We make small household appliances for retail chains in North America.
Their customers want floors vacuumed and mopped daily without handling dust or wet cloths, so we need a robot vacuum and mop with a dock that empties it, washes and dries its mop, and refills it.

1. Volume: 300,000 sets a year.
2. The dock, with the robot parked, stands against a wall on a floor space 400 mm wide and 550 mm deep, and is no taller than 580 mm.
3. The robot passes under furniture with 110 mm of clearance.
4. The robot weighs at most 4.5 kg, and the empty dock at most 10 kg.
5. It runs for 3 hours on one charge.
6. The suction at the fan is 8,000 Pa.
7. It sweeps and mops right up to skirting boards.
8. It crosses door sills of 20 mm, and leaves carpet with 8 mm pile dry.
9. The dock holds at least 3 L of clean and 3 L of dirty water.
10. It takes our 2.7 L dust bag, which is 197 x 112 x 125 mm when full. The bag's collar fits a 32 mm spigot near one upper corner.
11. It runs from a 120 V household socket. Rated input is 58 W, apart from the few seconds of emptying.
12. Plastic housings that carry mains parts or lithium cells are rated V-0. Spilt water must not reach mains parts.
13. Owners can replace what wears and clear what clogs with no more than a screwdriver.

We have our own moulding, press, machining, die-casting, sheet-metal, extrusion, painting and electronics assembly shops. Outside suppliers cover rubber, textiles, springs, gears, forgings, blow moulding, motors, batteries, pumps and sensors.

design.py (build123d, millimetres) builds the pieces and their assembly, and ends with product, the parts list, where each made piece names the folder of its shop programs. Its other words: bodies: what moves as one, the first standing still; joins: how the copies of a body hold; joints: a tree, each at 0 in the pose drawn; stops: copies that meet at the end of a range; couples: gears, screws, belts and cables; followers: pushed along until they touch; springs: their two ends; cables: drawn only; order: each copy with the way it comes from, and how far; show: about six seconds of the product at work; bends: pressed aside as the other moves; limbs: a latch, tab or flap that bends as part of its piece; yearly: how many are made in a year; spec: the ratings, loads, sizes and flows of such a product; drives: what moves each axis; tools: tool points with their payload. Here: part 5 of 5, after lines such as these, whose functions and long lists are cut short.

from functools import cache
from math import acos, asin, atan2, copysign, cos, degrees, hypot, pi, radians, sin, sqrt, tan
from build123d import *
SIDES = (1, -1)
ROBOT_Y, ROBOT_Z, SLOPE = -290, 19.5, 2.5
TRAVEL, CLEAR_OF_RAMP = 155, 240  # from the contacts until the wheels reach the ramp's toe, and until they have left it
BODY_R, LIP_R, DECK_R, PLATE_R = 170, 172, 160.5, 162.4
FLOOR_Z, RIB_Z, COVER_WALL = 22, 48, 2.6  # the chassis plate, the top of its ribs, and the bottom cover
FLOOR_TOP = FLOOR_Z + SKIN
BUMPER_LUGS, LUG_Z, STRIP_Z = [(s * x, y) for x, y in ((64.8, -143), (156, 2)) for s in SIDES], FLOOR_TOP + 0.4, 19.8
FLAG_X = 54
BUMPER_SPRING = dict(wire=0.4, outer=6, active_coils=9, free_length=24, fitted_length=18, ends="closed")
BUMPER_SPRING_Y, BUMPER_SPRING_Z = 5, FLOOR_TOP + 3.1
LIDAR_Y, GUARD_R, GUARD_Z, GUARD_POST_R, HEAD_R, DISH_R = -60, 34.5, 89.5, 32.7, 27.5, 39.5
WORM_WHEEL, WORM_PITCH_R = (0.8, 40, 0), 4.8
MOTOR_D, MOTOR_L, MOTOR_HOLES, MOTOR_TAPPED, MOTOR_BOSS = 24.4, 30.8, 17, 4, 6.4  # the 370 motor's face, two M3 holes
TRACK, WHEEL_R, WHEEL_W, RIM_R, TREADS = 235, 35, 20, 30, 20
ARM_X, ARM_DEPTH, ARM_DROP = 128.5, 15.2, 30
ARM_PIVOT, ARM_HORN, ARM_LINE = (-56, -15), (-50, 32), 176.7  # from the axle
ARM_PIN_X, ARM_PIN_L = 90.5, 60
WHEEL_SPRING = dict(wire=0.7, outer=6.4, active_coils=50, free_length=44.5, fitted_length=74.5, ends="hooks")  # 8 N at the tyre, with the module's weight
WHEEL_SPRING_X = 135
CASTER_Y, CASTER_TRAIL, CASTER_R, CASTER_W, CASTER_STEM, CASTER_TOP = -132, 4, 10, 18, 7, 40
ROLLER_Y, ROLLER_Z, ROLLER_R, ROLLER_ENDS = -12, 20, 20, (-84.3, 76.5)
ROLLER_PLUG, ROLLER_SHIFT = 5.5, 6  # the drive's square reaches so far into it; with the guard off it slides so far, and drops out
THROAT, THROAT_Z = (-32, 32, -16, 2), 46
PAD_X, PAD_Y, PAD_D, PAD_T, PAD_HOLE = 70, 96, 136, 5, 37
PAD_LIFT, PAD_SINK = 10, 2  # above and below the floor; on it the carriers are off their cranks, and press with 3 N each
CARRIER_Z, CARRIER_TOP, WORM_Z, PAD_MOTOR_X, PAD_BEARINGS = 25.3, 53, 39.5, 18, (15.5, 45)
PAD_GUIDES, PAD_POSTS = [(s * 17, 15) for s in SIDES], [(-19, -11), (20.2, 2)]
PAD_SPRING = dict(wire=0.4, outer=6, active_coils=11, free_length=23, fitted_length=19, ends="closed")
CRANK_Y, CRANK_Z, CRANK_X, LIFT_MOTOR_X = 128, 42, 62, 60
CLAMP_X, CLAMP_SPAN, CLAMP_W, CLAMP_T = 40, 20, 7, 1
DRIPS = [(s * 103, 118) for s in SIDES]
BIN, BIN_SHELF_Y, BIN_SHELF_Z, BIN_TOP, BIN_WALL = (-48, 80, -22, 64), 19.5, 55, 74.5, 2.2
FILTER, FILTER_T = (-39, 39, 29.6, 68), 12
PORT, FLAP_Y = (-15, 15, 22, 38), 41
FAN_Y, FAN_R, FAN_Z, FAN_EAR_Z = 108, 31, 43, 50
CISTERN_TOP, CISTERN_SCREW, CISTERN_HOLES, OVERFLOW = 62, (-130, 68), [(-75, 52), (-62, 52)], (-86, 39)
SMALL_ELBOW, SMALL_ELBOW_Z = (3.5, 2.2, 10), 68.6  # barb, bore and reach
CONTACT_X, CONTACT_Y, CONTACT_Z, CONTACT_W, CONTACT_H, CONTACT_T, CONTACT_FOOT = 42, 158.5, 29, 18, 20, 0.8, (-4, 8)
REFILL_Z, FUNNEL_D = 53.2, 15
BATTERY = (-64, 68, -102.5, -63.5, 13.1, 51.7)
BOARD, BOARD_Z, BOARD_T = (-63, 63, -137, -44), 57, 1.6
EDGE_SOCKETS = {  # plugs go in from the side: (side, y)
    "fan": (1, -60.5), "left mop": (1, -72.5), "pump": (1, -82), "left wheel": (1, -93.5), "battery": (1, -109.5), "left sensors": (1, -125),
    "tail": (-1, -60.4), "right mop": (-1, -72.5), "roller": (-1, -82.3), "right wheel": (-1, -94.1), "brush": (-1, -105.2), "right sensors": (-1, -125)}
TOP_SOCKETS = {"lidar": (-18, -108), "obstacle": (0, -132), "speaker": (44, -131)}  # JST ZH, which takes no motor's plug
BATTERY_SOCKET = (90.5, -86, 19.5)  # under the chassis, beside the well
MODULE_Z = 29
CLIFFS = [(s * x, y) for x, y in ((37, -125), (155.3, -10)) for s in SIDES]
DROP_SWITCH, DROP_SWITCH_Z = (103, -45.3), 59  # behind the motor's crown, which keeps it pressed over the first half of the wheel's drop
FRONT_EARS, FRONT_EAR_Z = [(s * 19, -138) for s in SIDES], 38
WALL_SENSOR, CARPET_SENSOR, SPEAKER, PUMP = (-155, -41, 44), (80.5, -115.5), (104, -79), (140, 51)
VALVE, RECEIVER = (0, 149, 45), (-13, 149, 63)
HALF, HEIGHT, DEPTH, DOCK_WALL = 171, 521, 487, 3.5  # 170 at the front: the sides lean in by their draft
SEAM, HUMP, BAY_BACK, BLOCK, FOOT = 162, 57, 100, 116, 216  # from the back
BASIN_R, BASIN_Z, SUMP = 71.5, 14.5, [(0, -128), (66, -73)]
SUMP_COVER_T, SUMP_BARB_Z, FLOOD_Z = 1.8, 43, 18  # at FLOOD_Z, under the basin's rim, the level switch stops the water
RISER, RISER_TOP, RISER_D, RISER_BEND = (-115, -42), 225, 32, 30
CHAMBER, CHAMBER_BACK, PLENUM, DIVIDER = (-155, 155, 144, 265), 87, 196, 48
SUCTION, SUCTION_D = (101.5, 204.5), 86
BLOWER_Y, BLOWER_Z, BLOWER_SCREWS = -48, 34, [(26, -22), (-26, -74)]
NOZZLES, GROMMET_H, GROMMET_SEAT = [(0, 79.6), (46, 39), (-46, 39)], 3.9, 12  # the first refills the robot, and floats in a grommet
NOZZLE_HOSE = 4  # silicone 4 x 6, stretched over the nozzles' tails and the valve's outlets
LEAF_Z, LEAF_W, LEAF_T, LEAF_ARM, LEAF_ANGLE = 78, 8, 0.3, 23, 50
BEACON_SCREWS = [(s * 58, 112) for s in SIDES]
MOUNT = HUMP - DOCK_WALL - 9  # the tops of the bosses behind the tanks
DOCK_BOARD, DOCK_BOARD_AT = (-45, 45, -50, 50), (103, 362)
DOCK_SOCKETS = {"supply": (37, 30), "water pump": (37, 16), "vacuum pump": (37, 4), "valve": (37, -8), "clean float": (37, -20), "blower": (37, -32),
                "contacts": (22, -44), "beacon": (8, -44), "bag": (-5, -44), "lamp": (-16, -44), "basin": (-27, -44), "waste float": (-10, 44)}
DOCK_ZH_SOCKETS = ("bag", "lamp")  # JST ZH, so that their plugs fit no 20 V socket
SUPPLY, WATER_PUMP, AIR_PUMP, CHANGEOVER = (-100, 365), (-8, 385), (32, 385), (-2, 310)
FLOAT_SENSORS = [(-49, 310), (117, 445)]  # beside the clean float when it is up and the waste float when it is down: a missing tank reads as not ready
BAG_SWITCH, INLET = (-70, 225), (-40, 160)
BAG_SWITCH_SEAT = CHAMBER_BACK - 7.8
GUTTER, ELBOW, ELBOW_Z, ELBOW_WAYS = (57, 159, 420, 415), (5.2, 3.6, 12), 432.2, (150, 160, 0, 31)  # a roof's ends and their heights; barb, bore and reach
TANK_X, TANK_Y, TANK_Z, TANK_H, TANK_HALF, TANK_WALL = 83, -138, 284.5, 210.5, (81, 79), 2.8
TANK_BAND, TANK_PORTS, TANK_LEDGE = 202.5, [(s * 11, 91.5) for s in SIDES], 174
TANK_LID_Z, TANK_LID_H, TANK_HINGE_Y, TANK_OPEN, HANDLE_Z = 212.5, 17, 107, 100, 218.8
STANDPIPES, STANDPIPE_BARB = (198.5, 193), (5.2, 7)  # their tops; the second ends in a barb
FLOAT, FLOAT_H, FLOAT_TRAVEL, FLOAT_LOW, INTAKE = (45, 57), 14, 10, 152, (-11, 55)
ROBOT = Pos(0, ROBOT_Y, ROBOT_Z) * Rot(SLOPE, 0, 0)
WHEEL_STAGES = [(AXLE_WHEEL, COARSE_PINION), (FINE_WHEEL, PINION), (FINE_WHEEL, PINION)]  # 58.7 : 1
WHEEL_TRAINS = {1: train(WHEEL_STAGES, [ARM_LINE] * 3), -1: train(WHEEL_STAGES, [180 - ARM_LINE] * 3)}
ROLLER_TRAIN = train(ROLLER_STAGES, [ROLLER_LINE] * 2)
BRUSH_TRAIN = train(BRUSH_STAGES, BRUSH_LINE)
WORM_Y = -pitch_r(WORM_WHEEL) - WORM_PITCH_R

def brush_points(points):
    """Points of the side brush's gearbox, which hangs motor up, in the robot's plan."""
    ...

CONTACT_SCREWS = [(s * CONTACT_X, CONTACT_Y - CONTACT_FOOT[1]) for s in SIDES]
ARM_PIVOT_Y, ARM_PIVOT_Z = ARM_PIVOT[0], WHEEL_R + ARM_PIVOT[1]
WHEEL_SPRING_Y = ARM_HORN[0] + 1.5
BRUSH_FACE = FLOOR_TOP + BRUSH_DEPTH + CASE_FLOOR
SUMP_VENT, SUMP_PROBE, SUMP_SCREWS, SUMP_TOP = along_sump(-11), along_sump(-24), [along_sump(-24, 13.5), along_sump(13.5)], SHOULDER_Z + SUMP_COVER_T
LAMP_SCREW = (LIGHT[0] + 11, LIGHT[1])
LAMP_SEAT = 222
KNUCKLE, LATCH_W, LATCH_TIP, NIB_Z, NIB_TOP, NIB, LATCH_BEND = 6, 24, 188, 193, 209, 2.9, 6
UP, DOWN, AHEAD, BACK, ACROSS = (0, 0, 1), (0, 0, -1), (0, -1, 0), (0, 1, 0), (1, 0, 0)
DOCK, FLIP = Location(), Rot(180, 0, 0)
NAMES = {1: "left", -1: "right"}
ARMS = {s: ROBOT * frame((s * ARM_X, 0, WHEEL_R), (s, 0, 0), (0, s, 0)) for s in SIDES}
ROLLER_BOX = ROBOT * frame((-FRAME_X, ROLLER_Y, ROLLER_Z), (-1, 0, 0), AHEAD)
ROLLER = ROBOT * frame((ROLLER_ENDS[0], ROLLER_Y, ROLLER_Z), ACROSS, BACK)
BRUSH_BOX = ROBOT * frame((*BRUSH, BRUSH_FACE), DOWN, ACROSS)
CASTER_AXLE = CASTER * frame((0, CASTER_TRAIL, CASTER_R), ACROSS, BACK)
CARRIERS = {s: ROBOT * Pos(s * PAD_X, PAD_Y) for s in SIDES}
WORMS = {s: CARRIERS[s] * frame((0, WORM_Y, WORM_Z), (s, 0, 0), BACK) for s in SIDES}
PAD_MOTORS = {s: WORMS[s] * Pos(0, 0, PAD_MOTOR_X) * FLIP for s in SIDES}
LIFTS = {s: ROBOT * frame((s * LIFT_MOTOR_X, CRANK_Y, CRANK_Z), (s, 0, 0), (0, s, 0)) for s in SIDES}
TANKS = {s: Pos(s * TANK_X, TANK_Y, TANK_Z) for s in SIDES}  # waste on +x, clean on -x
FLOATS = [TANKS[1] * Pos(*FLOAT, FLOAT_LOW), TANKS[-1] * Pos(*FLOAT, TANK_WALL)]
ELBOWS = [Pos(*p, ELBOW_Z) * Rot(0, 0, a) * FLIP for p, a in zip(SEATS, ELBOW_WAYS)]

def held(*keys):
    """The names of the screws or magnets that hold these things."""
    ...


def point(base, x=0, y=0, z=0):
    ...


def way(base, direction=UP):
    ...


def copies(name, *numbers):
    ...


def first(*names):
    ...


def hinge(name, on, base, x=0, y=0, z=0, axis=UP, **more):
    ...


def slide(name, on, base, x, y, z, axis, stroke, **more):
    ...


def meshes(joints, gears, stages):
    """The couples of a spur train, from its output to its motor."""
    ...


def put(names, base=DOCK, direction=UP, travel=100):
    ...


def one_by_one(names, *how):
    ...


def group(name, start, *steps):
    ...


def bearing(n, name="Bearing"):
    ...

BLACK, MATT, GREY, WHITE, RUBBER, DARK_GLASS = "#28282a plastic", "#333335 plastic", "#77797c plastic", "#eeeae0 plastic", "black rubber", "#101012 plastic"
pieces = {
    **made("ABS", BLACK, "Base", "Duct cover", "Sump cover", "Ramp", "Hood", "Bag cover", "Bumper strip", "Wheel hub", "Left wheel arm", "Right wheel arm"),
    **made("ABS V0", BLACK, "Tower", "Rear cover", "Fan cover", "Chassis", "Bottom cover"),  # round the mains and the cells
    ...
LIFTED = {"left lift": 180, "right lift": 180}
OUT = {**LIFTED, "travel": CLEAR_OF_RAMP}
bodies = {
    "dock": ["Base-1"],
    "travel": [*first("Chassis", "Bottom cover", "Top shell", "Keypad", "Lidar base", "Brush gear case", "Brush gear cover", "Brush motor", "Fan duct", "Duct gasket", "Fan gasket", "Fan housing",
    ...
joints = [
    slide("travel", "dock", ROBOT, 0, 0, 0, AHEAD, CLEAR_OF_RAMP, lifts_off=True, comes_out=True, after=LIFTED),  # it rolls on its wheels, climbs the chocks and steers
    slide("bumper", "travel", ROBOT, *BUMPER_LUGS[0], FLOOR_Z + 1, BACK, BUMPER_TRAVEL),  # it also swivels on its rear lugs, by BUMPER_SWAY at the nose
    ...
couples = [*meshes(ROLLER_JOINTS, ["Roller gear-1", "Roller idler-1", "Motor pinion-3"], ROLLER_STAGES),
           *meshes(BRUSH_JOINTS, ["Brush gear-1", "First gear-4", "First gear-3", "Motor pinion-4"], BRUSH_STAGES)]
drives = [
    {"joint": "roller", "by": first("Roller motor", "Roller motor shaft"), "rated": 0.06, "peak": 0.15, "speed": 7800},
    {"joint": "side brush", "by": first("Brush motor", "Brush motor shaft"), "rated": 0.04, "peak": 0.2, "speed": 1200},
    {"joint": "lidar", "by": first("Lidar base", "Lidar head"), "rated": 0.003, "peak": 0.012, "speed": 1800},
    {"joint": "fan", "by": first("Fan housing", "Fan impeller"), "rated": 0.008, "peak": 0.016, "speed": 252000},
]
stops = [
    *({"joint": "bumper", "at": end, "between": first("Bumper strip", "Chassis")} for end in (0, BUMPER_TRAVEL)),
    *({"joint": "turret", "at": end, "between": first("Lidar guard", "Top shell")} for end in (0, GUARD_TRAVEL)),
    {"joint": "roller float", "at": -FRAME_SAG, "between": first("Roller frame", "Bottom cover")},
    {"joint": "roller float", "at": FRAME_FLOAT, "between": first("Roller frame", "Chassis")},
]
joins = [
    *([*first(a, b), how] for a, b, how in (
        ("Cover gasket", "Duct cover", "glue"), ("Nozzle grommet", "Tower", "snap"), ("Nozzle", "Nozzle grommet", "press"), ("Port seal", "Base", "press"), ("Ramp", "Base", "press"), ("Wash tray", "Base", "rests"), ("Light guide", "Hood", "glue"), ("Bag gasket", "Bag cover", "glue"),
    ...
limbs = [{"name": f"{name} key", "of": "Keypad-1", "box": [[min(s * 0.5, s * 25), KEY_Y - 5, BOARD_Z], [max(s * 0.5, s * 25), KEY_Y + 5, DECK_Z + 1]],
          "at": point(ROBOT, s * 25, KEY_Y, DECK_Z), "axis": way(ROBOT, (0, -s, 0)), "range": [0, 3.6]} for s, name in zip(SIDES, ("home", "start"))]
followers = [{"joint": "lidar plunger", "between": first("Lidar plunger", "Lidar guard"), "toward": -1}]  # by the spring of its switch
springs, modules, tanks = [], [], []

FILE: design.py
for n, (s, side) in enumerate(NAMES.items(), 1):
    # ---- a wheel module
    arm, cover, box, shafts = f"{side.title()} wheel arm-1", f"{side.title()} arm cover-1", ARMS[s], WHEEL_TRAINS[s]
    gears = [f"{name}-{n}" for name in ("Wheel gear", "Second gear", "First gear", "Motor pinion")]
    spin, pins = [f"{side} {name}" for name in ("wheel", "second gear", "first gear", "wheel rotor")], copies("Wheel gear pin", 2 * n - 1, 2 * n)
    drive = [f"Wheel motor-{n}", f"Wheel motor shaft-{n}"]
    bodies |= {
        f"{side} arm": [arm, cover, drive[0], f"Arm pin-{n}", f"Bearing outer ring-{n}", *pins, *held(f"{side} arm", f"{side} wheel motor")],
        spin[0]: [gears[0], f"Wheel hub-{n}", f"Tyre-{n}", f"Bearing inner ring-{n}", *held(f"{side} hub")],
        spin[1]: [gears[1]], spin[2]: [gears[2]], spin[3]: [gears[3], drive[1]],
    }
    joints += [hinge(f"{side} arm", "travel", ROBOT, s * (ARM_PIN_X + ARM_PIN_L - 2), ARM_PIVOT_Y, ARM_PIVOT_Z, (-1, 0, 0), range=[0, ARM_DROP], lifted=True, after=OUT),
               *(hinge(name, f"{side} arm", box, *shaft[:2], z, (0, 0, s)) for name, shaft, z in zip(spin, shafts, (-2.5, 10, 5, 0)))]
    couples += meshes(spin, gears, WHEEL_STAGES)
    drives.append({"joint": spin[0], "by": drive, "rated": 0.2, "peak": 0.6, "speed": 490})
    stops += [{"joint": f"{side} arm", "at": end, "between": [arm, "Chassis-1"]} for end in (0, ARM_DROP)]
    joins += [[copy, arm, "press"] for copy in (f"Arm pin-{n}", f"Bearing outer ring-{n}")]
    joins += [[gears[3], drive[1], "press"], [f"Tyre-{n}", f"Wheel hub-{n}", "press"], [f"Bearing inner ring-{n}", gears[0], "press"]]
    ends = [point(ROBOT, s * WHEEL_SPRING_X, WHEEL_SPRING_Y + y, WHEEL_R + ARM_HORN[1]) for y in (0, WHEEL_SPRING["fitted_length"])]
    springs.append({"copy": f"Wheel spring-{n}", "from": [f"{side} arm", ends[0]], "to": ["travel", ends[1]]})
    ends = [point(ROBOT, s * BUMPER_LUGS[2][0], BUMPER_SPRING_Y + y, BUMPER_SPRING_Z) for y in (0, BUMPER_SPRING["fitted_length"])]
    springs.append({"copy": f"Bumper spring-{n}", "from": ["bumper", ends[0]], "to": ["travel", ends[1]]})
    modules.append(group(f"{side} wheel module", arm, put(drive, box, DOWN), put(held(f"{side} wheel motor"), box), put(gears[3], box), put([*pins, f"Arm pin-{n}"], box), put(bearing(n), box),
                         *one_by_one(gears[2::-1], box), put(cover, box), put(held(f"{side} arm"), box), put(f"Wheel hub-{n}", box, DOWN), put(held(f"{side} hub"), box, DOWN), put(f"Tyre-{n}", box, DOWN)))

    # ---- a pad module
    carrier, cover, box = f"{side.title()} pad carrier-1", f"{side.title()} pad cover-1", CARRIERS[s]
    drive, lift = [f"Pad motor-{n}", f"Pad motor shaft-{n}"], [f"Lift motor-{n}", f"Lift motor shaft-{n}"]
    spindle, disc, magnet, keeper = f"Pad spindle-{n}", f"Pad disc-{n}", *held(f"{side} spindle magnet", f"{side} keeper")
    bodies |= {
        f"{side} carrier": [carrier, cover, drive[0], f"Spindle outer ring-{n}", f"Bearing outer ring-{n + 3}", f"Worm outer ring-{n}", *held(f"{side} pad cover", f"{side} pad motor")],
        f"{side} pad": [spindle, disc, f"Hook sheet-{n}", f"Mop pad-{n}", magnet, keeper, f"Spindle inner ring-{n}", f"Bearing inner ring-{n + 3}"],
        f"{side} worm": [f"Worm-{n}", f"Worm inner ring-{n}", drive[1]],
        f"{side} lift": [f"Lift crank-{n}", lift[1]],
    }
    joints += [slide(f"{side} carrier", "travel", box, *PAD_GUIDES[0], 32, UP, PAD_SINK + PAD_LIFT), hinge(f"{side} pad", f"{side} carrier", box, z=18, axis=(0, 0, s)),
               hinge(f"{side} worm", f"{side} carrier", PAD_MOTORS[s]), hinge(f"{side} lift", "travel", LIFTS[s], z=-2, axis=(0, 0, -s), range=[0, 180])]
    stops += [{"joint": f"{side} lift", "at": end, "between": [f"Lift crank-{n}", "Chassis-1"]} for end in (0, 180)]
    couples.append({"follows": f"{side} pad", "drive": f"{side} worm", "ratio": 1 / WORM_WHEEL[1], "between": [spindle, f"Worm-{n}"]})
    followers.append({"joint": f"{side} carrier", "between": [cover, f"Lift crank-{n}"], "toward": -1})
    drives += [{"joint": f"{side} worm", "by": drive, "rated": 0.008, "peak": 0.02, "speed": 48000},  # 0.15 N m and 200 rpm at the pad
               {"joint": f"{side} lift", "by": lift, "rated": 0.07, "peak": 0.12, "speed": 240}]
    joins += [[f"Worm-{n}", drive[1], "press"], [f"Lift crank-{n}", lift[1], "press"], [f"Spindle outer ring-{n}", carrier, "press"], [f"Bearing outer ring-{n + 3}", cover, "press"],
              *([copy, spindle, "press"] for copy in (f"Spindle inner ring-{n}", f"Bearing inner ring-{n + 3}")), [magnet, spindle, "glue"], [keeper, magnet, "magnet"],
              [f"Worm inner ring-{n}", f"Worm-{n}", "press"], [f"Hook sheet-{n}", disc, "glue"],
              [f"Mop pad-{n}", disc, "press"]]  # the pad is stretched over the hub; the hook sheet carries its torque and its weight
    for k, (x, y) in enumerate(PAD_GUIDES, 2 * n - 1):
        springs.append({"copy": f"Pad spring-{k}", "from": [f"{side} carrier", point(box, s * x, y, CARRIER_TOP)], "to": ["travel", point(box, s * x, y, CARRIER_TOP + PAD_SPRING["fitted_length"])]})
    modules += [group(f"{side} pad cover", cover, put(bearing(n + 3), box, DOWN)),
                group(f"{side} pad module", carrier, put(drive, WORMS[s]), put(held(f"{side} pad motor"), WORMS[s], DOWN), put(f"Worm-{n}", WORMS[s], DOWN), put(bearing(n, "Worm"), WORMS[s], DOWN),
                      put(bearing(n, "Spindle"), box), put(spindle, box), put(magnet, box, DOWN), put(f"@{side} pad cover", box), put(held(f"{side} pad cover"), box)),
                group(f"{side} lift", lift, put(f"Lift crank-{n}", LIFTS[s])),
                group(f"{side} disc", disc, put(keeper, box), put(f"Hook sheet-{n}", box, DOWN), put(f"Mop pad-{n}", box, DOWN))]

    # ---- a tank
    kind, box, tank, lid, pin = ("waste", "clean")[n - 1], TANKS[s], f"Tank-{n}", f"Tank lid-{n}", f"Hinge pin-{n}"
    pivots = copies("Handle pin", 2 * n - 1, 2 * n)
    stop, magnet = [f"Washer-{n + 1}", *held(f"{kind} float")], held(f"{kind} magnet")[0]
    bodies |= {f"{kind} tank": [tank, f"Membrane cap-{n}", *([*stop, "Intake filter-1"] if s < 0 else [])], f"{kind} lid": [lid, pin, *pivots, f"Lid seal-{n}", *(stop if s > 0 else [])],
               f"{kind} handle": [f"Tank handle-{n}"], f"{kind} float": [f"Float-{n}", magnet]}
    limbs.append({"name": f"{kind} latch", "of": lid, "box": [[-LATCH_W / 2 - 1, -TANK_HALF[1] - 5, LATCH_TIP - 1], [LATCH_W / 2 + 1, -TANK_HALF[1] - 1.1, TANK_LID_Z - 0.1]],
                  "at": point(box, 0, -TANK_HALF[1] - 2.25, TANK_LID_Z), "axis": [-1, 0, 0], "range": [0, LATCH_BEND]})
    joints += [slide(f"{kind} tank", "dock", box, 0, 0, 0, UP, 245, comes_out=True),
               hinge(f"{kind} lid", f"{kind} tank", box, 0, TANK_HINGE_Y, TANK_LID_Z, (-1, 0, 0), range=[0, TANK_OPEN], after={f"{kind} latch": LATCH_BEND}),
               hinge(f"{kind} handle", f"{kind} lid", box, TANK_HALF[0], 0, HANDLE_Z, (-1, 0, 0), range=[0, 167], holds_by="hand"),
               slide(f"{kind} float", f"{kind} lid" if s > 0 else f"{kind} tank", FLOATS[n - 1], 0, 0, FLOAT_H / 2, UP, FLOAT_TRAVEL, holds_by="load")]
    stops.append({"joint": f"{kind} lid", "at": TANK_OPEN, "between": [lid, tank]})
    joins += [[pin, lid, "press"], [f"Lid seal-{n}", lid, "glue"], [magnet, f"Float-{n}", "glue"], [f"Membrane cap-{n}", tank, "press"], *([copy, lid, "press"] for copy in pivots)]
    fit_float = one_by_one([f"@{kind} float", *stop], DOCK, (0, 0, -s), 250)
    tanks += [group(f"{kind} float", f"Float-{n}", put(magnet)),
              group(f"{kind} lid", lid, put(f"Lid seal-{n}", DOCK, DOWN), put(f"Tank handle-{n}"), put(pivots[0], DOCK, ACROSS, 20), put(pivots[1], DOCK, (-1, 0, 0), 20), *(fit_float if s > 0 else [])),
              group(f"{kind} tank", tank, *([*fit_float, put("Intake filter-1", travel=250)] if s < 0 else []), put(f"Membrane cap-{n}"), put(f"@{kind} lid"), put(pin, DOCK, ACROSS))]

order = [
    *modules,
    group("caster", "Caster fork-1", put("Caster wheel-1", ROBOT, DOWN), put("Caster pin-1", CASTER_AXLE)),
    group("roller", "Roller core-1", {"put": ["Roller sleeve-1"], "in_place": "poured"}, put(bearing(3), ROLLER), put("Roller cap-1", ROLLER)),  # the sleeve is injected over the core
    group("roller gearbox", "Roller gear case-1", put(first("Roller motor", "Roller motor shaft"), ROLLER_BOX, DOWN), put(held("roller motor"), ROLLER_BOX),
          *one_by_one(["Motor pinion-3", *first("Idler pin", "Roller idler", "Roller gear", "Roller gear cover")], ROLLER_BOX)),
    group("roller guard", "Roller guard-1", put("Guard lip-1", ROBOT, DOWN)),
    group("roller module", "Roller frame-1", put("Throat seal-1", ROBOT), put("@roller gearbox", ROLLER_BOX), put(held("roller case"), ROLLER_BOX)),
    group("brush gearbox", "Brush gear case-1", put(first("Brush motor", "Brush motor shaft"), BRUSH_BOX, DOWN), put(held("brush motor"), BRUSH_BOX), put(["Motor pinion-4", *copies("Brush gear pin", 1, 2)], BRUSH_BOX),
          *one_by_one([*copies("First gear", 3, 4), *first("Brush gear", "Brush gear cover")], BRUSH_BOX)),
    group("side brush", copies("Bristles", 1, 2), {"put": ["Side brush-1"], "in_place": "poured"}),  # injected over the tufts
    group("bumper", "Bumper-1", put("Sensor window-1", ROBOT, AHEAD), {"put": ["Side window-1"], "path": [way(ROBOT, (25, 0, 0)), way(ROBOT, (0, 0, -70))]}),
    group("top", "Top shell-1", put(["Lidar guard-1", *held("shell magnets")], ROBOT), put(["Keypad-1", *copies("Small washer", 1, 2)], ROBOT, DOWN), put(held("guard"), ROBOT, DOWN)),
    group("bin", "Bin-1", put("Bin flap-1", ROBOT, DOWN), put("Filter-1", ROBOT, BACK), put("Bin lid-1", ROBOT)),
    group("top lid", "Top lid-1", put(held("lid magnets"), ROBOT, DOWN)),
    group("fan duct", "Fan duct-1", put("Duct gasket-1", ROBOT, AHEAD)),
    group("water tank", "Water tank-1", put("Water tank top-1", ROBOT), put(copies("Small elbow", 1, 2), ROBOT)),
    group("robot", "Chassis-1",
          put(["@left wheel module", "@right wheel module", "@caster", "Battery socket-1"], ROBOT, DOWN), put(copies("Pivot plate", 1, 2), ROBOT, DOWN), put(held("pivot plates", "battery socket"), ROBOT, DOWN),
          put(["Washer-1", *copies("Wheel spring", 1, 2)], ROBOT), put(held("caster"), ROBOT),
          put("@brush gearbox", ROBOT), put(held("brush case"), ROBOT, DOWN),
          put([*copies("Cliff sensor", 1, 2, 3, 4), *copies("Bumper switch", 1, 2), *copies("Microswitch", 1, 2), *copies("Charging plate", 1, 2), *first("Obstacle sensor", "Wall sensor", "Carpet sensor", "Speaker", "Mop pump", "Refill valve")], ROBOT),
          put(held("modules", "plates"), ROBOT), put("Dock receiver-1", ROBOT), put(held("receiver"), ROBOT),
          put(["@left lift", "@right lift", "@fan duct", "@water tank", *copies("Guide pin", 1, 2, 3, 4)], ROBOT), put([*copies("Motor clamp", 1, 2), "Fan gasket-1"], ROBOT), put(held("clamps", "duct", "water tank"), ROBOT),
          put(["@left pad module", "@right pad module"], ROBOT), put(copies("Pad spring", 1, 2, 3, 4), ROBOT), put(first("Fan housing", "Fan impeller"), ROBOT), put(held("fan"), ROBOT),
          put("@bumper", ROBOT), put(copies("Bumper spring", 1, 2), ROBOT), put("Bumper strip-1", ROBOT, DOWN), put(held("strip"), ROBOT, DOWN),
          put("Main board-1", ROBOT), put(held("board"), ROBOT), put(first("Lidar base", "Lidar head", "Lidar plunger"), ROBOT), put(held("lidar"), ROBOT),
          put(["@roller module", "Battery-1"], ROBOT, DOWN), put("Bottom cover-1", ROBOT, DOWN), put(held("bottom"), ROBOT, DOWN), put("@top", ROBOT), put(held("shell"), ROBOT, DOWN),
          {"put": ["@roller"], "path": [way(ROBOT, (ROLLER_SHIFT, 0, 0)), way(ROBOT, (0, 0, -70))]}, put("@roller guard", ROBOT, DOWN),  # as the owner changes it
          put(["@side brush", "@left disc", "@right disc"], ROBOT, DOWN), put(held("brush"), ROBOT, DOWN), put("@bin", ROBOT), put("@top lid", ROBOT)),
    *tanks,
    group("riser", "Left riser half-1", put("Right riser half-1", DOCK, (-1, 0, 0))),
    group("emptying fan", "Emptying fan-1", put("Fan ring-1", DOCK, AHEAD), put("Fan ring-2", DOCK, BACK)),
    group("blower", "Drying blower-1", put("Drying duct-1", DOCK, AHEAD)),
    group("hood", "Hood-1", *one_by_one([*first("Light guide", "Status lamp"), *held("lamp")], DOCK, BACK, 250)),
    group("bag cover", "Bag cover-1", put(["Bag gasket-1", *held("cover magnets")], DOCK, BACK)),
    group("rear cover", "Rear cover-1", put("Mains inlet-1", DOCK, AHEAD), put(held("inlet"), DOCK, AHEAD)),
    group("duct cover", "Duct cover-1", put("Cover gasket-1")),
    group("tower", "Tower-1", put(["Nozzle grommet-1", *copies("Nozzle", 2, 3), *copies("Dock contact", 1, 2), *held("tower magnets")], DOCK, AHEAD, 150), put(["Nozzle-1", *held("contacts")], DOCK, AHEAD, 150),
          put(copies("Port seat", 1, 2, 3, 4)), *({"put": [copy], "path": [[0, 0, -2], [0, 70, 0]]} for copy in copies("Hose elbow", 2, 3, 1, 4)),
          put(["@emptying fan", "@riser", "Beacon lens-1"], DOCK, BACK, 220), put(first("Fan cover", "Homing beacon", "Dock board", "Power supply", "Water pump", "Vacuum pump", "Changeover valve"), DOCK, BACK, 220),
          put([*copies("Float sensor", 1, 2), "Microswitch-3"], DOCK, BACK), put(held("fan cover", "dock board", "dock units", "dock modules"), DOCK, BACK, 220)),
    {"put": ["Base-1"]}, put("@duct cover", DOCK, DOWN), put(held("duct cover"), DOCK, DOWN), put("Sump cover-1"), put("Level switch-1"), put(held("sump")),
    put(["Port seal-1", "Wash tray-1", "@blower"]), put(held("blower")), put("@tower", travel=70), put(held("base"), DOCK, DOWN),
    put("@hood", DOCK, AHEAD, 260), put(held("hood"), travel=260), put("@rear cover", DOCK, BACK), put(held("rear cover"), DOCK, BACK),
    put("Dust bag-1", DOCK, AHEAD, 160), put("@bag cover", DOCK, AHEAD), put(["@waste tank", "@clean tank"], travel=250), put("Ramp-1", travel=40),
    {"put": ["@robot"], "path": [way(ROBOT, (0, -14, 0)), way(ROBOT, (0, 0, 12)), way(ROBOT, (0, -400, 0))]},
]

# ---- Cables and hoses
# Robot rails: 14.4 V, 8 A fuse, from the battery through its socket; VBAT behind a P-MOSFET that the start key closes and the controller holds, so that nothing draws when it is off;
#   20 V 1.7 A from the charging plates into a BQ24610, which charges at 1.4 A to 16.8 V by itself, also a flat pack; 5 V 2 A from a TPS5430 that VBAT or the plates feed; 3.3 V 0.8 A from an AMS1117.
#   wheel motors: a DRV8870 each (0.7 A), Hall encoder on a timer input, cables "wheel"; drop switches on inputs, cables "drop"
#   pad motors: a DRV8870 each (1.5 A), cables "pad"; lift motors: a DRV8870 each (0.12 A), cables "lift"; roller: DRV8870 (2.2 A), on a 3 A plug; side brush: DRV8870 (0.5 A)
#   the controller reads the shunts of these six, and cuts the bridge at a jam or at a crank's stop
#   mop pump: MOSFET with diode; fan: VBAT 3.1 A (6 A peak) on an 8.5 A plug, PWM and speed signal to its own driver
#   lidar and obstacle sensor: 5 V and a UART each to the Linux module, which maps and plans; the turret's switch: an input, by the lidar's lead
#   cliff, wall and carpet sensors: 3.3 V and ADC inputs; bumper switches: 3.3 V and inputs; dock receiver: an input, and an output for its emitter; speaker: PAM8302
#   There is no stop button: either key, a dropped wheel or a cliff switches all bridges off.
# Dock rails: 120 V 7 A from the inlet to the fused power supply, whose relay feeds the emptying fan; 20 V 2.9 A from it to the dock board; 5 V and 3.3 V made on the board.
#   pumps, valve and blower: a MOSFET with diode each; contacts: a high-side MOSFET, closed only while the robot's 10k loads them, and a shunt
#   beacon and lamp: 5 V and outputs; the beacon's receiver, the floats' magnetic switches, the basin's level switch and the bag switch: inputs
# Each wire below is a pair, supply and return, between keyed plugs; the contacts have one core each. The signal cores beside each pair are left out
# Hoses are drawn at their bore, without their wall, the length that lies on each barb, their spring clips and the wash nozzles' Y-piece
BEND = 3.3  # diameters
ZH_PITCH, PH_PITCH, XH_PITCH = 1.5, 2, 2.5  # JST plugs
ZH_HEIGHT, PH_HEIGHT = 4.5, 6  # their upright sockets


def edge(name, pin=0):
    """pin: along y from the socket's middle. Pin 1 lies toward -y on the left edge, and toward +y on the right."""
    side, y = EDGE_SOCKETS[name]
    return side * BOARD[1], y + pin, BOARD_Z + BOARD_T + 2.6


def top(name):
    return *TOP_SOCKETS[name], BOARD_Z + BOARD_T + ZH_HEIGHT


def socket(name, pin=0, rise=0):
    x, y = DOCK_SOCKETS[name]
    return DOCK_BOARD_AT[0] - x + pin, BOARD_T + (ZH_HEIGHT if name in DOCK_ZH_SOCKETS else PH_HEIGHT) - MOUNT, DOCK_BOARD_AT[1] + y + rise


def barb(unit_at, x, z, standoff=14):
    return unit_at[0] + x, standoff - MOUNT, unit_at[1] + z


def seat(n, run):
    """The end of the elbow under a tank's seat, and a point further on in line with it."""
    return [point(ELBOWS[n], ELBOW[2] + on) for on in (0, run)]


def course(points, radius, aside, square_to):
    """Points and directions along a line of corners, with a bend at each; aside: the distance from that line, at first square to square_to."""
    points = [Vector(p) for p in points]
    ways = [(b - a).normalized() for a, b in zip(points, points[1:])]
    shift = ways[0].cross(Vector(BACK if abs(ways[0].dot(Vector(square_to))) > 0.7 else square_to)).normalized() * aside
    through = [(points[0] + shift, ways[0])]
    for corner, before, after in zip(points[1:], ways, ways[1:]):
        angle = before.get_angle(after)
        setback = radius * tan(radians(angle) / 2)
        through.append((corner - before * setback + shift, before))
        shift = shift.rotate(Axis((0, 0, 0), before.cross(after)), angle)
        through.append((corner + after * setback + shift, after))
    return [*through, (points[-1] + shift, ways[-1])]


def lead(base, body, finish, d, points, far_body=None, aside=0, square_to=UP):
    """A core or a hose; its end is on far_body."""
    through = course(points, BEND * d + abs(aside), aside, square_to)
    return {"d": d, "finish": finish, "through": [[far_body if far_body and k >= len(through) - 2 else body, point(base, *p), way(base, tuple(u))] for k, (p, u) in enumerate(through)]}


def pair(base, body, d, points, far_body=None, pitch=0, square_to=UP):
    return [lead(base, body, finish, d, points, far_body, s * max(d, pitch) / 2, square_to) for s, finish in zip(SIDES, ("red rubber", RUBBER))]


ROBOT_WIRES = [
    (1.6, [(BATTERY[1], -75.5, 17.5), (80.5, -75.5, 17.5), (80.5, BATTERY_SOCKET[1] + 4, 17.5)]),  # battery
    (1.6, [edge("battery"), (80.5, -108.3, 61.2), (80.5, -108.3, 17.5), (80.5, BATTERY_SOCKET[1] - 16, 17.5)]),  # battery socket
    (1, [top("lidar"), (*TOP_SOCKETS["lidar"], 69), (-10, -97, 69), (-10, LIDAR_Y - 27.2, 69)]),  # lidar
    (0.8, [top("obstacle"), (0, -132, 69), (0, -147, 70), (0, FRONT_EARS[0][1] - 9, FRONT_EAR_Z + 28)]),  # obstacle sensor
    (0.8, [top("speaker"), (44, -131, 69), (102, -99, 55), (SPEAKER[0], SPEAKER[1] - 18, MODULE_Z + 7)]),  # speaker
    (1.1, [edge("left wheel", -4), (97, -94, 61), (96, -63, 60), (96, -58, 43.6)], "left arm"),  # left wheel, with a loop for its drop
    (0.8, [edge("left wheel", 4), (67, -89, 61), (115, -47, 68), (DROP_SWITCH[0] + 12, DROP_SWITCH[1], DROP_SWITCH_Z + 3)]),  # left drop
    (0.8, [edge("left sensors", -2), (67, -128, 61), (68, -129, 56), (58, -130, 37), (FLAG_X + 3.3, -130, MODULE_Z + 4)]),  # left bumper
    (0.8, [edge("left sensors", -5), (67, -131, 61), (68, -133, 55), (37, -142, 38), (CLIFFS[0][0], CLIFFS[0][1] - 17, MODULE_Z + 6)]),  # left front cliff
    (0.8, [edge("left sensors", 4), (78, -119, 61), (126, -76, 55), (149, -71, 50), (155, -23, 38), (CLIFFS[2][0], CLIFFS[2][1] - 13, MODULE_Z + 6)]),  # left side cliff
    (1, [edge("left mop", -2), (68, -74, 61), (103, 38, 51), (125, 70, 43), (125, 75, 40), (PAD_X + PAD_MOTOR_X + MOTOR_L + 2, PAD_Y + WORM_Y, WORM_Z)], "left carrier"),  # left pad
    (0.8, [edge("left mop", 2), (80, -70, 64), (87, 53, 72), (50, 127, 66), (CLAMP_X + 7, CRANK_Y, CRANK_Z + 5)]),  # left lift
    (1.1, [edge("right wheel", 4), (-99, -90, 59), (-97, -63, 58), (-96, -58, 43.6)], "right arm"),  # right wheel, with a loop for its drop
    (0.8, [edge("right wheel", -4), (-72, -97, 62), (-115, -47, 68), (-DROP_SWITCH[0] - 12, DROP_SWITCH[1], DROP_SWITCH_Z + 3)]),  # right drop
    (0.8, [edge("right sensors", -2), (-67, -128, 61), (-68, -130, 56), (-58, -130, 37), (-FLAG_X - 3.3, -130, MODULE_Z + 4)]),  # right bumper
    (0.8, [edge("right sensors", -5), (-67, -131, 61), (-68, -133, 55), (-37, -142, 38), (-CLIFFS[0][0], CLIFFS[0][1] - 17, MODULE_Z + 6)]),  # right front cliff
    (0.8, [edge("right sensors", 4), (-119, -112, 61), (-149, -69, 60), (-154, -13, 60), (-155, -13, 40), (-CLIFFS[2][0], CLIFFS[2][1] - 7, MODULE_Z + 6)]),  # right side cliff
    (1, [edge("right mop", 2), (-68, -70, 61), (-85, 11, 73), (-120, 63, 65), (-128, 75, 40), (-PAD_X - PAD_MOTOR_X - MOTOR_L - 2, PAD_Y + WORM_Y, WORM_Z)], "right carrier"),  # right pad
    (0.8, [edge("right mop", -2), (-70, -74, 63), (-73, 5, 73), (-44, 126, 72), (-CLAMP_X - 7, CRANK_Y, CRANK_Z + 5)]),  # right lift
    (0.8, [edge("left sensors", 1), (78, -124, 59), (CARPET_SENSOR[0], CARPET_SENSOR[1] - 12, MODULE_Z + 4)]),  # carpet sensor
    (0.8, [edge("right sensors", 1), (-115, -116, 63), (-149, -70, 63), (-155, -26, 63), (WALL_SENSOR[0], WALL_SENSOR[1] + 15, WALL_SENSOR[2] + 14)]),  # wall sensor
    (0.9, [edge("brush"), (-68, -105, 62), (-78, -120, 66), (*brush_points(BRUSH_TRAIN)[-1], BRUSH_FACE + 20.5)]),  # side brush
    (1.1, [edge("roller"), (-70, -82, 60), (-60, -10, 53), (-60, -1, 49), (-60, ROLLER_Y - ROLLER_TRAIN[-1][0] - MOTOR_D / 2, ROLLER_Z + ROLLER_TRAIN[-1][1])], "roller float"),  # roller
    (1.3, [edge("fan"), (85, -58, 63), (85, 97, 72), (19, FAN_Y, FAN_Z + 26)]),  # fan
    (0.8, [edge("pump"), (89, -79, 58), (88, 51, 34), (PUMP[0] - 47, PUMP[1], MODULE_Z + 5)]),  # pump
    (0.8, [edge("tail", -2), (-69, -62, 61), (-76, 9, 73), (-51, 153, 71), (RECEIVER[0] + 4, RECEIVER[1] + 10, RECEIVER[2] + 4)]),  # dock receiver
]
PLATE_WIRES = [
    (1.4, [edge("tail", 4), (-70, -57, 60), (-74, -6, 74), (-23, 140, 60), (46, 149, 48), (CONTACT_X + 6, CONTACT_SCREWS[0][1], CONTACT_Z + CONTACT_T)]),  # left plate
    (1.4, [edge("tail", 2), (-66, -59, 61), (-72, -53, 60), (-78, 9, 73), (-54, 147, 70), (-CONTACT_X - 6, CONTACT_SCREWS[0][1], CONTACT_Z + CONTACT_T)]),  # right plate
]
ROBOT_HOSES = [
    (3, [(14.5, VALVE[1] + 8, REFILL_Z), (25, 156, 54), (25, 144, 69), (-15, 127, 71.5), (-75, 86, 71.5), (CISTERN_HOLES[0][0], CISTERN_HOLES[0][1] + SMALL_ELBOW[2], SMALL_ELBOW_Z)]),  # refill
    (3, [(CISTERN_HOLES[1][0], CISTERN_HOLES[1][1] + SMALL_ELBOW[2], SMALL_ELBOW_Z), (-62, 79, 68.6), (45, 79, 72), (126, 48, 59), (PUMP[0] - 13, PUMP[1] - 4, MODULE_Z + 21)]),  # suction
    (3, [(PUMP[0] - 9, PUMP[1] + 4, MODULE_Z + 21), (130, 56, 60), (122, 86, 58), (103, 117, 39), (*DRIPS[0], 33)]),  # left drip
    (3, [(PUMP[0] - 17, PUMP[1] + 4, MODULE_Z + 21), (122, 55, 58), (92, 70, 68), (-98, 104, 68), (-103, 117, 39), (*DRIPS[1], 33)]),  # right drip
]
DOCK_WIRES = [
    (2.4, [(INLET[0], -24, INLET[1]), (-40, -36, 162), (-78, -25, 313), barb(SUPPLY, 20, -40, 20)]),  # mains
    (2.4, [barb(SUPPLY, 38, -40, 20), (-61, -25, 318), (101, -75, 205), (SUCTION[0], DOCK_WALL + 103 - PLENUM, SUCTION[1])]),  # emptying fan
    (0.9, [socket("waste float", PH_PITCH / 2), (114, -27, 406), (53, -27, 413), (53, -27, 446), (123.5, -34, 446), barb(FLOAT_SENSORS[1], 6.5, 0, -1.4)]),  # waste float
    (0.9, [socket("basin", PH_PITCH / 2), (131, -30, 317), (44, -45, 270), (44, -70, 90), (*SUMP_PROBE, SUMP_TOP + 3.7)]),  # level switch
    (1, [socket("beacon", PH_PITCH), (97, -30, 317), (-16, -78, 121), (-16, DOCK_WALL + 14 - BAY_BACK, BEACON_SCREWS[0][1] + 8.5)]),  # beacon
    (0.8, [socket("bag", ZH_PITCH / 2), (108, -30, 317), (-55, -69, 225), (BAG_SWITCH[0] + 14, 3 - BAG_SWITCH_SEAT, BAG_SWITCH[1])]),  # bag switch
    (0.8, [socket("lamp"), (119, -32, 318), (17, -53, 271), (-159, -137, 270), (-159, -143, 283), (-155, -216, 283), (LAMP_SCREW[0] - 6.5, 2 - LAMP_SEAT, LAMP_SCREW[1] - 3.5)]),  # lamp
]
COLUMN_WIRES = [  # from the sockets whose pins stand one above the other
    (XH_PITCH, 1.6, [socket("supply", rise=-XH_PITCH / 2), (62, -12, 392), barb(SUPPLY, 52, 25, 24)]),  # supply
    (PH_PITCH, 1, [socket("water pump"), (66, -32, 378), (44, -33, 415), (-8, -31, 418), barb(WATER_PUMP, 0, 28)]),  # water pump
    (PH_PITCH, 1, [socket("vacuum pump"), (66, -31, 367), (43, -30, 417), (33, -30, 420), barb(AIR_PUMP, 0, 28)]),  # vacuum pump
    (PH_PITCH, 1, [socket("valve"), (65, -31, 354), (33, -29, 311), barb(CHANGEOVER, 16, 0, 16)]),  # valve
    (PH_PITCH, 0.9, [socket("clean float", rise=-PH_PITCH / 2), (65, -31, 341), (-22, -42, 321), (-42, -41, FLOAT_SENSORS[0][1]), barb(FLOAT_SENSORS[0], 6.5, 0, -1.4)]),  # clean float
    (PH_PITCH, 1, [socket("blower"), (66, -31, 329), (24, BLOWER_Y, BLOWER_Z + 24)]),  # blower
]
CONTACT_WIRES = [
    (1.2, [socket("contacts", 1.2), (80, -22, 317), (36, -93, 80), (30, -122, 84), (39, -123, 85), (CONTACT_X - 2.5, -BLOCK - LEAF_T, LEAF_Z + 8)]),  # left contact
    (1.2, [socket("contacts", -1.2), (80, -31, 317), (-29, -91, 81), (-32, -121, 83), (-39, -120, 86), (2.5 - CONTACT_X, -BLOCK - LEAF_T, LEAF_Z + 8)]),  # right contact
]
DOCK_HOSES = [
    (4.5, [*seat(3, 53), (-38.3, -13, 334), barb(WATER_PUMP, -6, -51), barb(WATER_PUMP, -6, -35)]),  # clean water, clear of the supply
    (4.5, [*seat(2, 29.5), (-30.5, -46.5, 270), (*SUMP_VENT, 100), (*SUMP_VENT, SUMP_BARB_Z)]),  # the clean tank's vent and drain
    (4.5, [barb(WATER_PUMP, 6, -35), barb(CHANGEOVER, 0, 19)]),  # pumped water
    (4.5, [*seat(1, 56), (8, -23.2, 334), barb(AIR_PUMP, 6, -51), barb(AIR_PUMP, 6, -35)]),  # vacuum
    (4.5, [*seat(0, 39), (49.8, -21, 290), (48, -55, 140), (*SUMP[1], 65), (*SUMP[1], SUMP_BARB_Z)]),  # waste water
    (NOZZLE_HOSE, [barb(CHANGEOVER, -9, -19), (-2, -64, 84), (NOZZLES[0][0], 11 - BLOCK - GROMMET_H, NOZZLES[0][1])]),  # refill
    (NOZZLE_HOSE, [barb(CHANGEOVER, 9, -19), (8, -35, 264), (45, -94, 40), (NOZZLES[1][0], 11 - BLOCK, NOZZLES[1][1])]),  # left wash
    (NOZZLE_HOSE, [barb(CHANGEOVER, 9, -19), (-6, -39, 202), (-45, -95, 40), (NOZZLES[2][0], 11 - BLOCK, NOZZLES[2][1])]),  # right wash
]

INTAKE_HOSE = [point(TANKS[-1], *INTAKE, TANK_WALL + 26), (-94, -80, 493), (-94, -46.5, 493), point(TANKS[-1], *TANK_PORTS[1], STANDPIPES[1])]
cables = [*(core for wire in ROBOT_WIRES for core in pair(ROBOT, "travel", *wire)), *(lead(ROBOT, "travel", RUBBER, *wire) for wire in PLATE_WIRES),
          *(lead(ROBOT, "travel", "clear", *hose) for hose in ROBOT_HOSES),
          *(core for wire in DOCK_WIRES for core in pair(DOCK, "dock", *wire)), *(lead(DOCK, "dock", RUBBER, *wire) for wire in CONTACT_WIRES),
          *(core for pitch, *wire in COLUMN_WIRES for core in pair(DOCK, "dock", *wire, pitch=pitch, square_to=ACROSS)),
          *(lead(DOCK, "dock", "clear", *hose) for hose in DOCK_HOSES), lead(DOCK, "clean tank", "clear", 4.5, INTAKE_HOSE)]


def mopping(turns):
    return {f"{side} worm": 360 * turns * WORM_WHEEL[1] for side in NAMES.values()}


def driving(way_out):
    return {"travel": way_out, "caster wheel": degrees(way_out / CASTER_R), **{f"{side} wheel": degrees(way_out / WHEEL_R) for side in NAMES.values()}}


product = {
    "name": "Robot vacuum and mop with washing dock",
    "yearly": 300000,
    "pieces": pieces, "bodies": bodies, "joins": joins, "joints": joints, "stops": stops, "couples": couples, "followers": followers, "springs": springs, "drives": drives, "cables": cables, "order": order,
    "limbs": [*limbs, {"name": "bin flap", "of": "Bin flap-1", "box": [[-20, PORT[2] - 2, FLOOR_Z], [20, FLAP_Y - 1, FLOOR_TOP + 1]], "at": point(ROBOT, 0, FLAP_Y - 1, FLOOR_TOP - 0.6), "axis": way(ROBOT, ACROSS), "range": [0, 45]}],
    "bends": [["Throat seal-1", "Bin-1"], *([copy, "Ramp-1"] for copy in copies("Bristles", 1, 2))],
    "tools": [{"on": f"Mop pad-{n}", "at": point(CARRIERS[s]), "payload_kg": 0.04} for n, s in enumerate(SIDES, 1)],  # the water in a wet pad
    "show": [
        {"move": {**mopping(2), "lidar": 360}, "seconds": 1, "steady": True},
        {"move": LIFTED, "seconds": 0.6},
        {"move": {**driving(TRAVEL), "lidar": 900}, "seconds": 1.5},
        {"move": {**mopping(5), "roller": 2160, "side brush": 720, "lidar": 1440, "fan": 3600}, "seconds": 1.6, "steady": True},
        {"move": {**driving(0), "lidar": 1800}, "seconds": 1.5},
        {"move": {"left lift": 0, "right lift": 0}, "seconds": 0.5},
    ],
    "spec": {"size": [2 * LIP_R, DEPTH, HEIGHT], "grams": 3860 + 8000, "volts": 120, "watts": 58, "run_hours": 3,  # the rated input; the emptying fan adds 650 W for some seconds
             "flows": [{"of": "air", "bar": 0.15, "in": [0, ROBOT_Y + 30, ROBOT_Z], "out": [RISER[0], -CHAMBER_BACK - 10, RISER_TOP], "bore": 10},  # from the port into the bag
                       {"of": "air", "bar": 0.08, "in": point(ROBOT, 0, ROLLER_Y + 5, THROAT_Z - 2), "out": point(ROBOT, 0, BIN[3] - FILTER_T - 5, 50), "bore": 8}]},  # from the roller to the filter
}
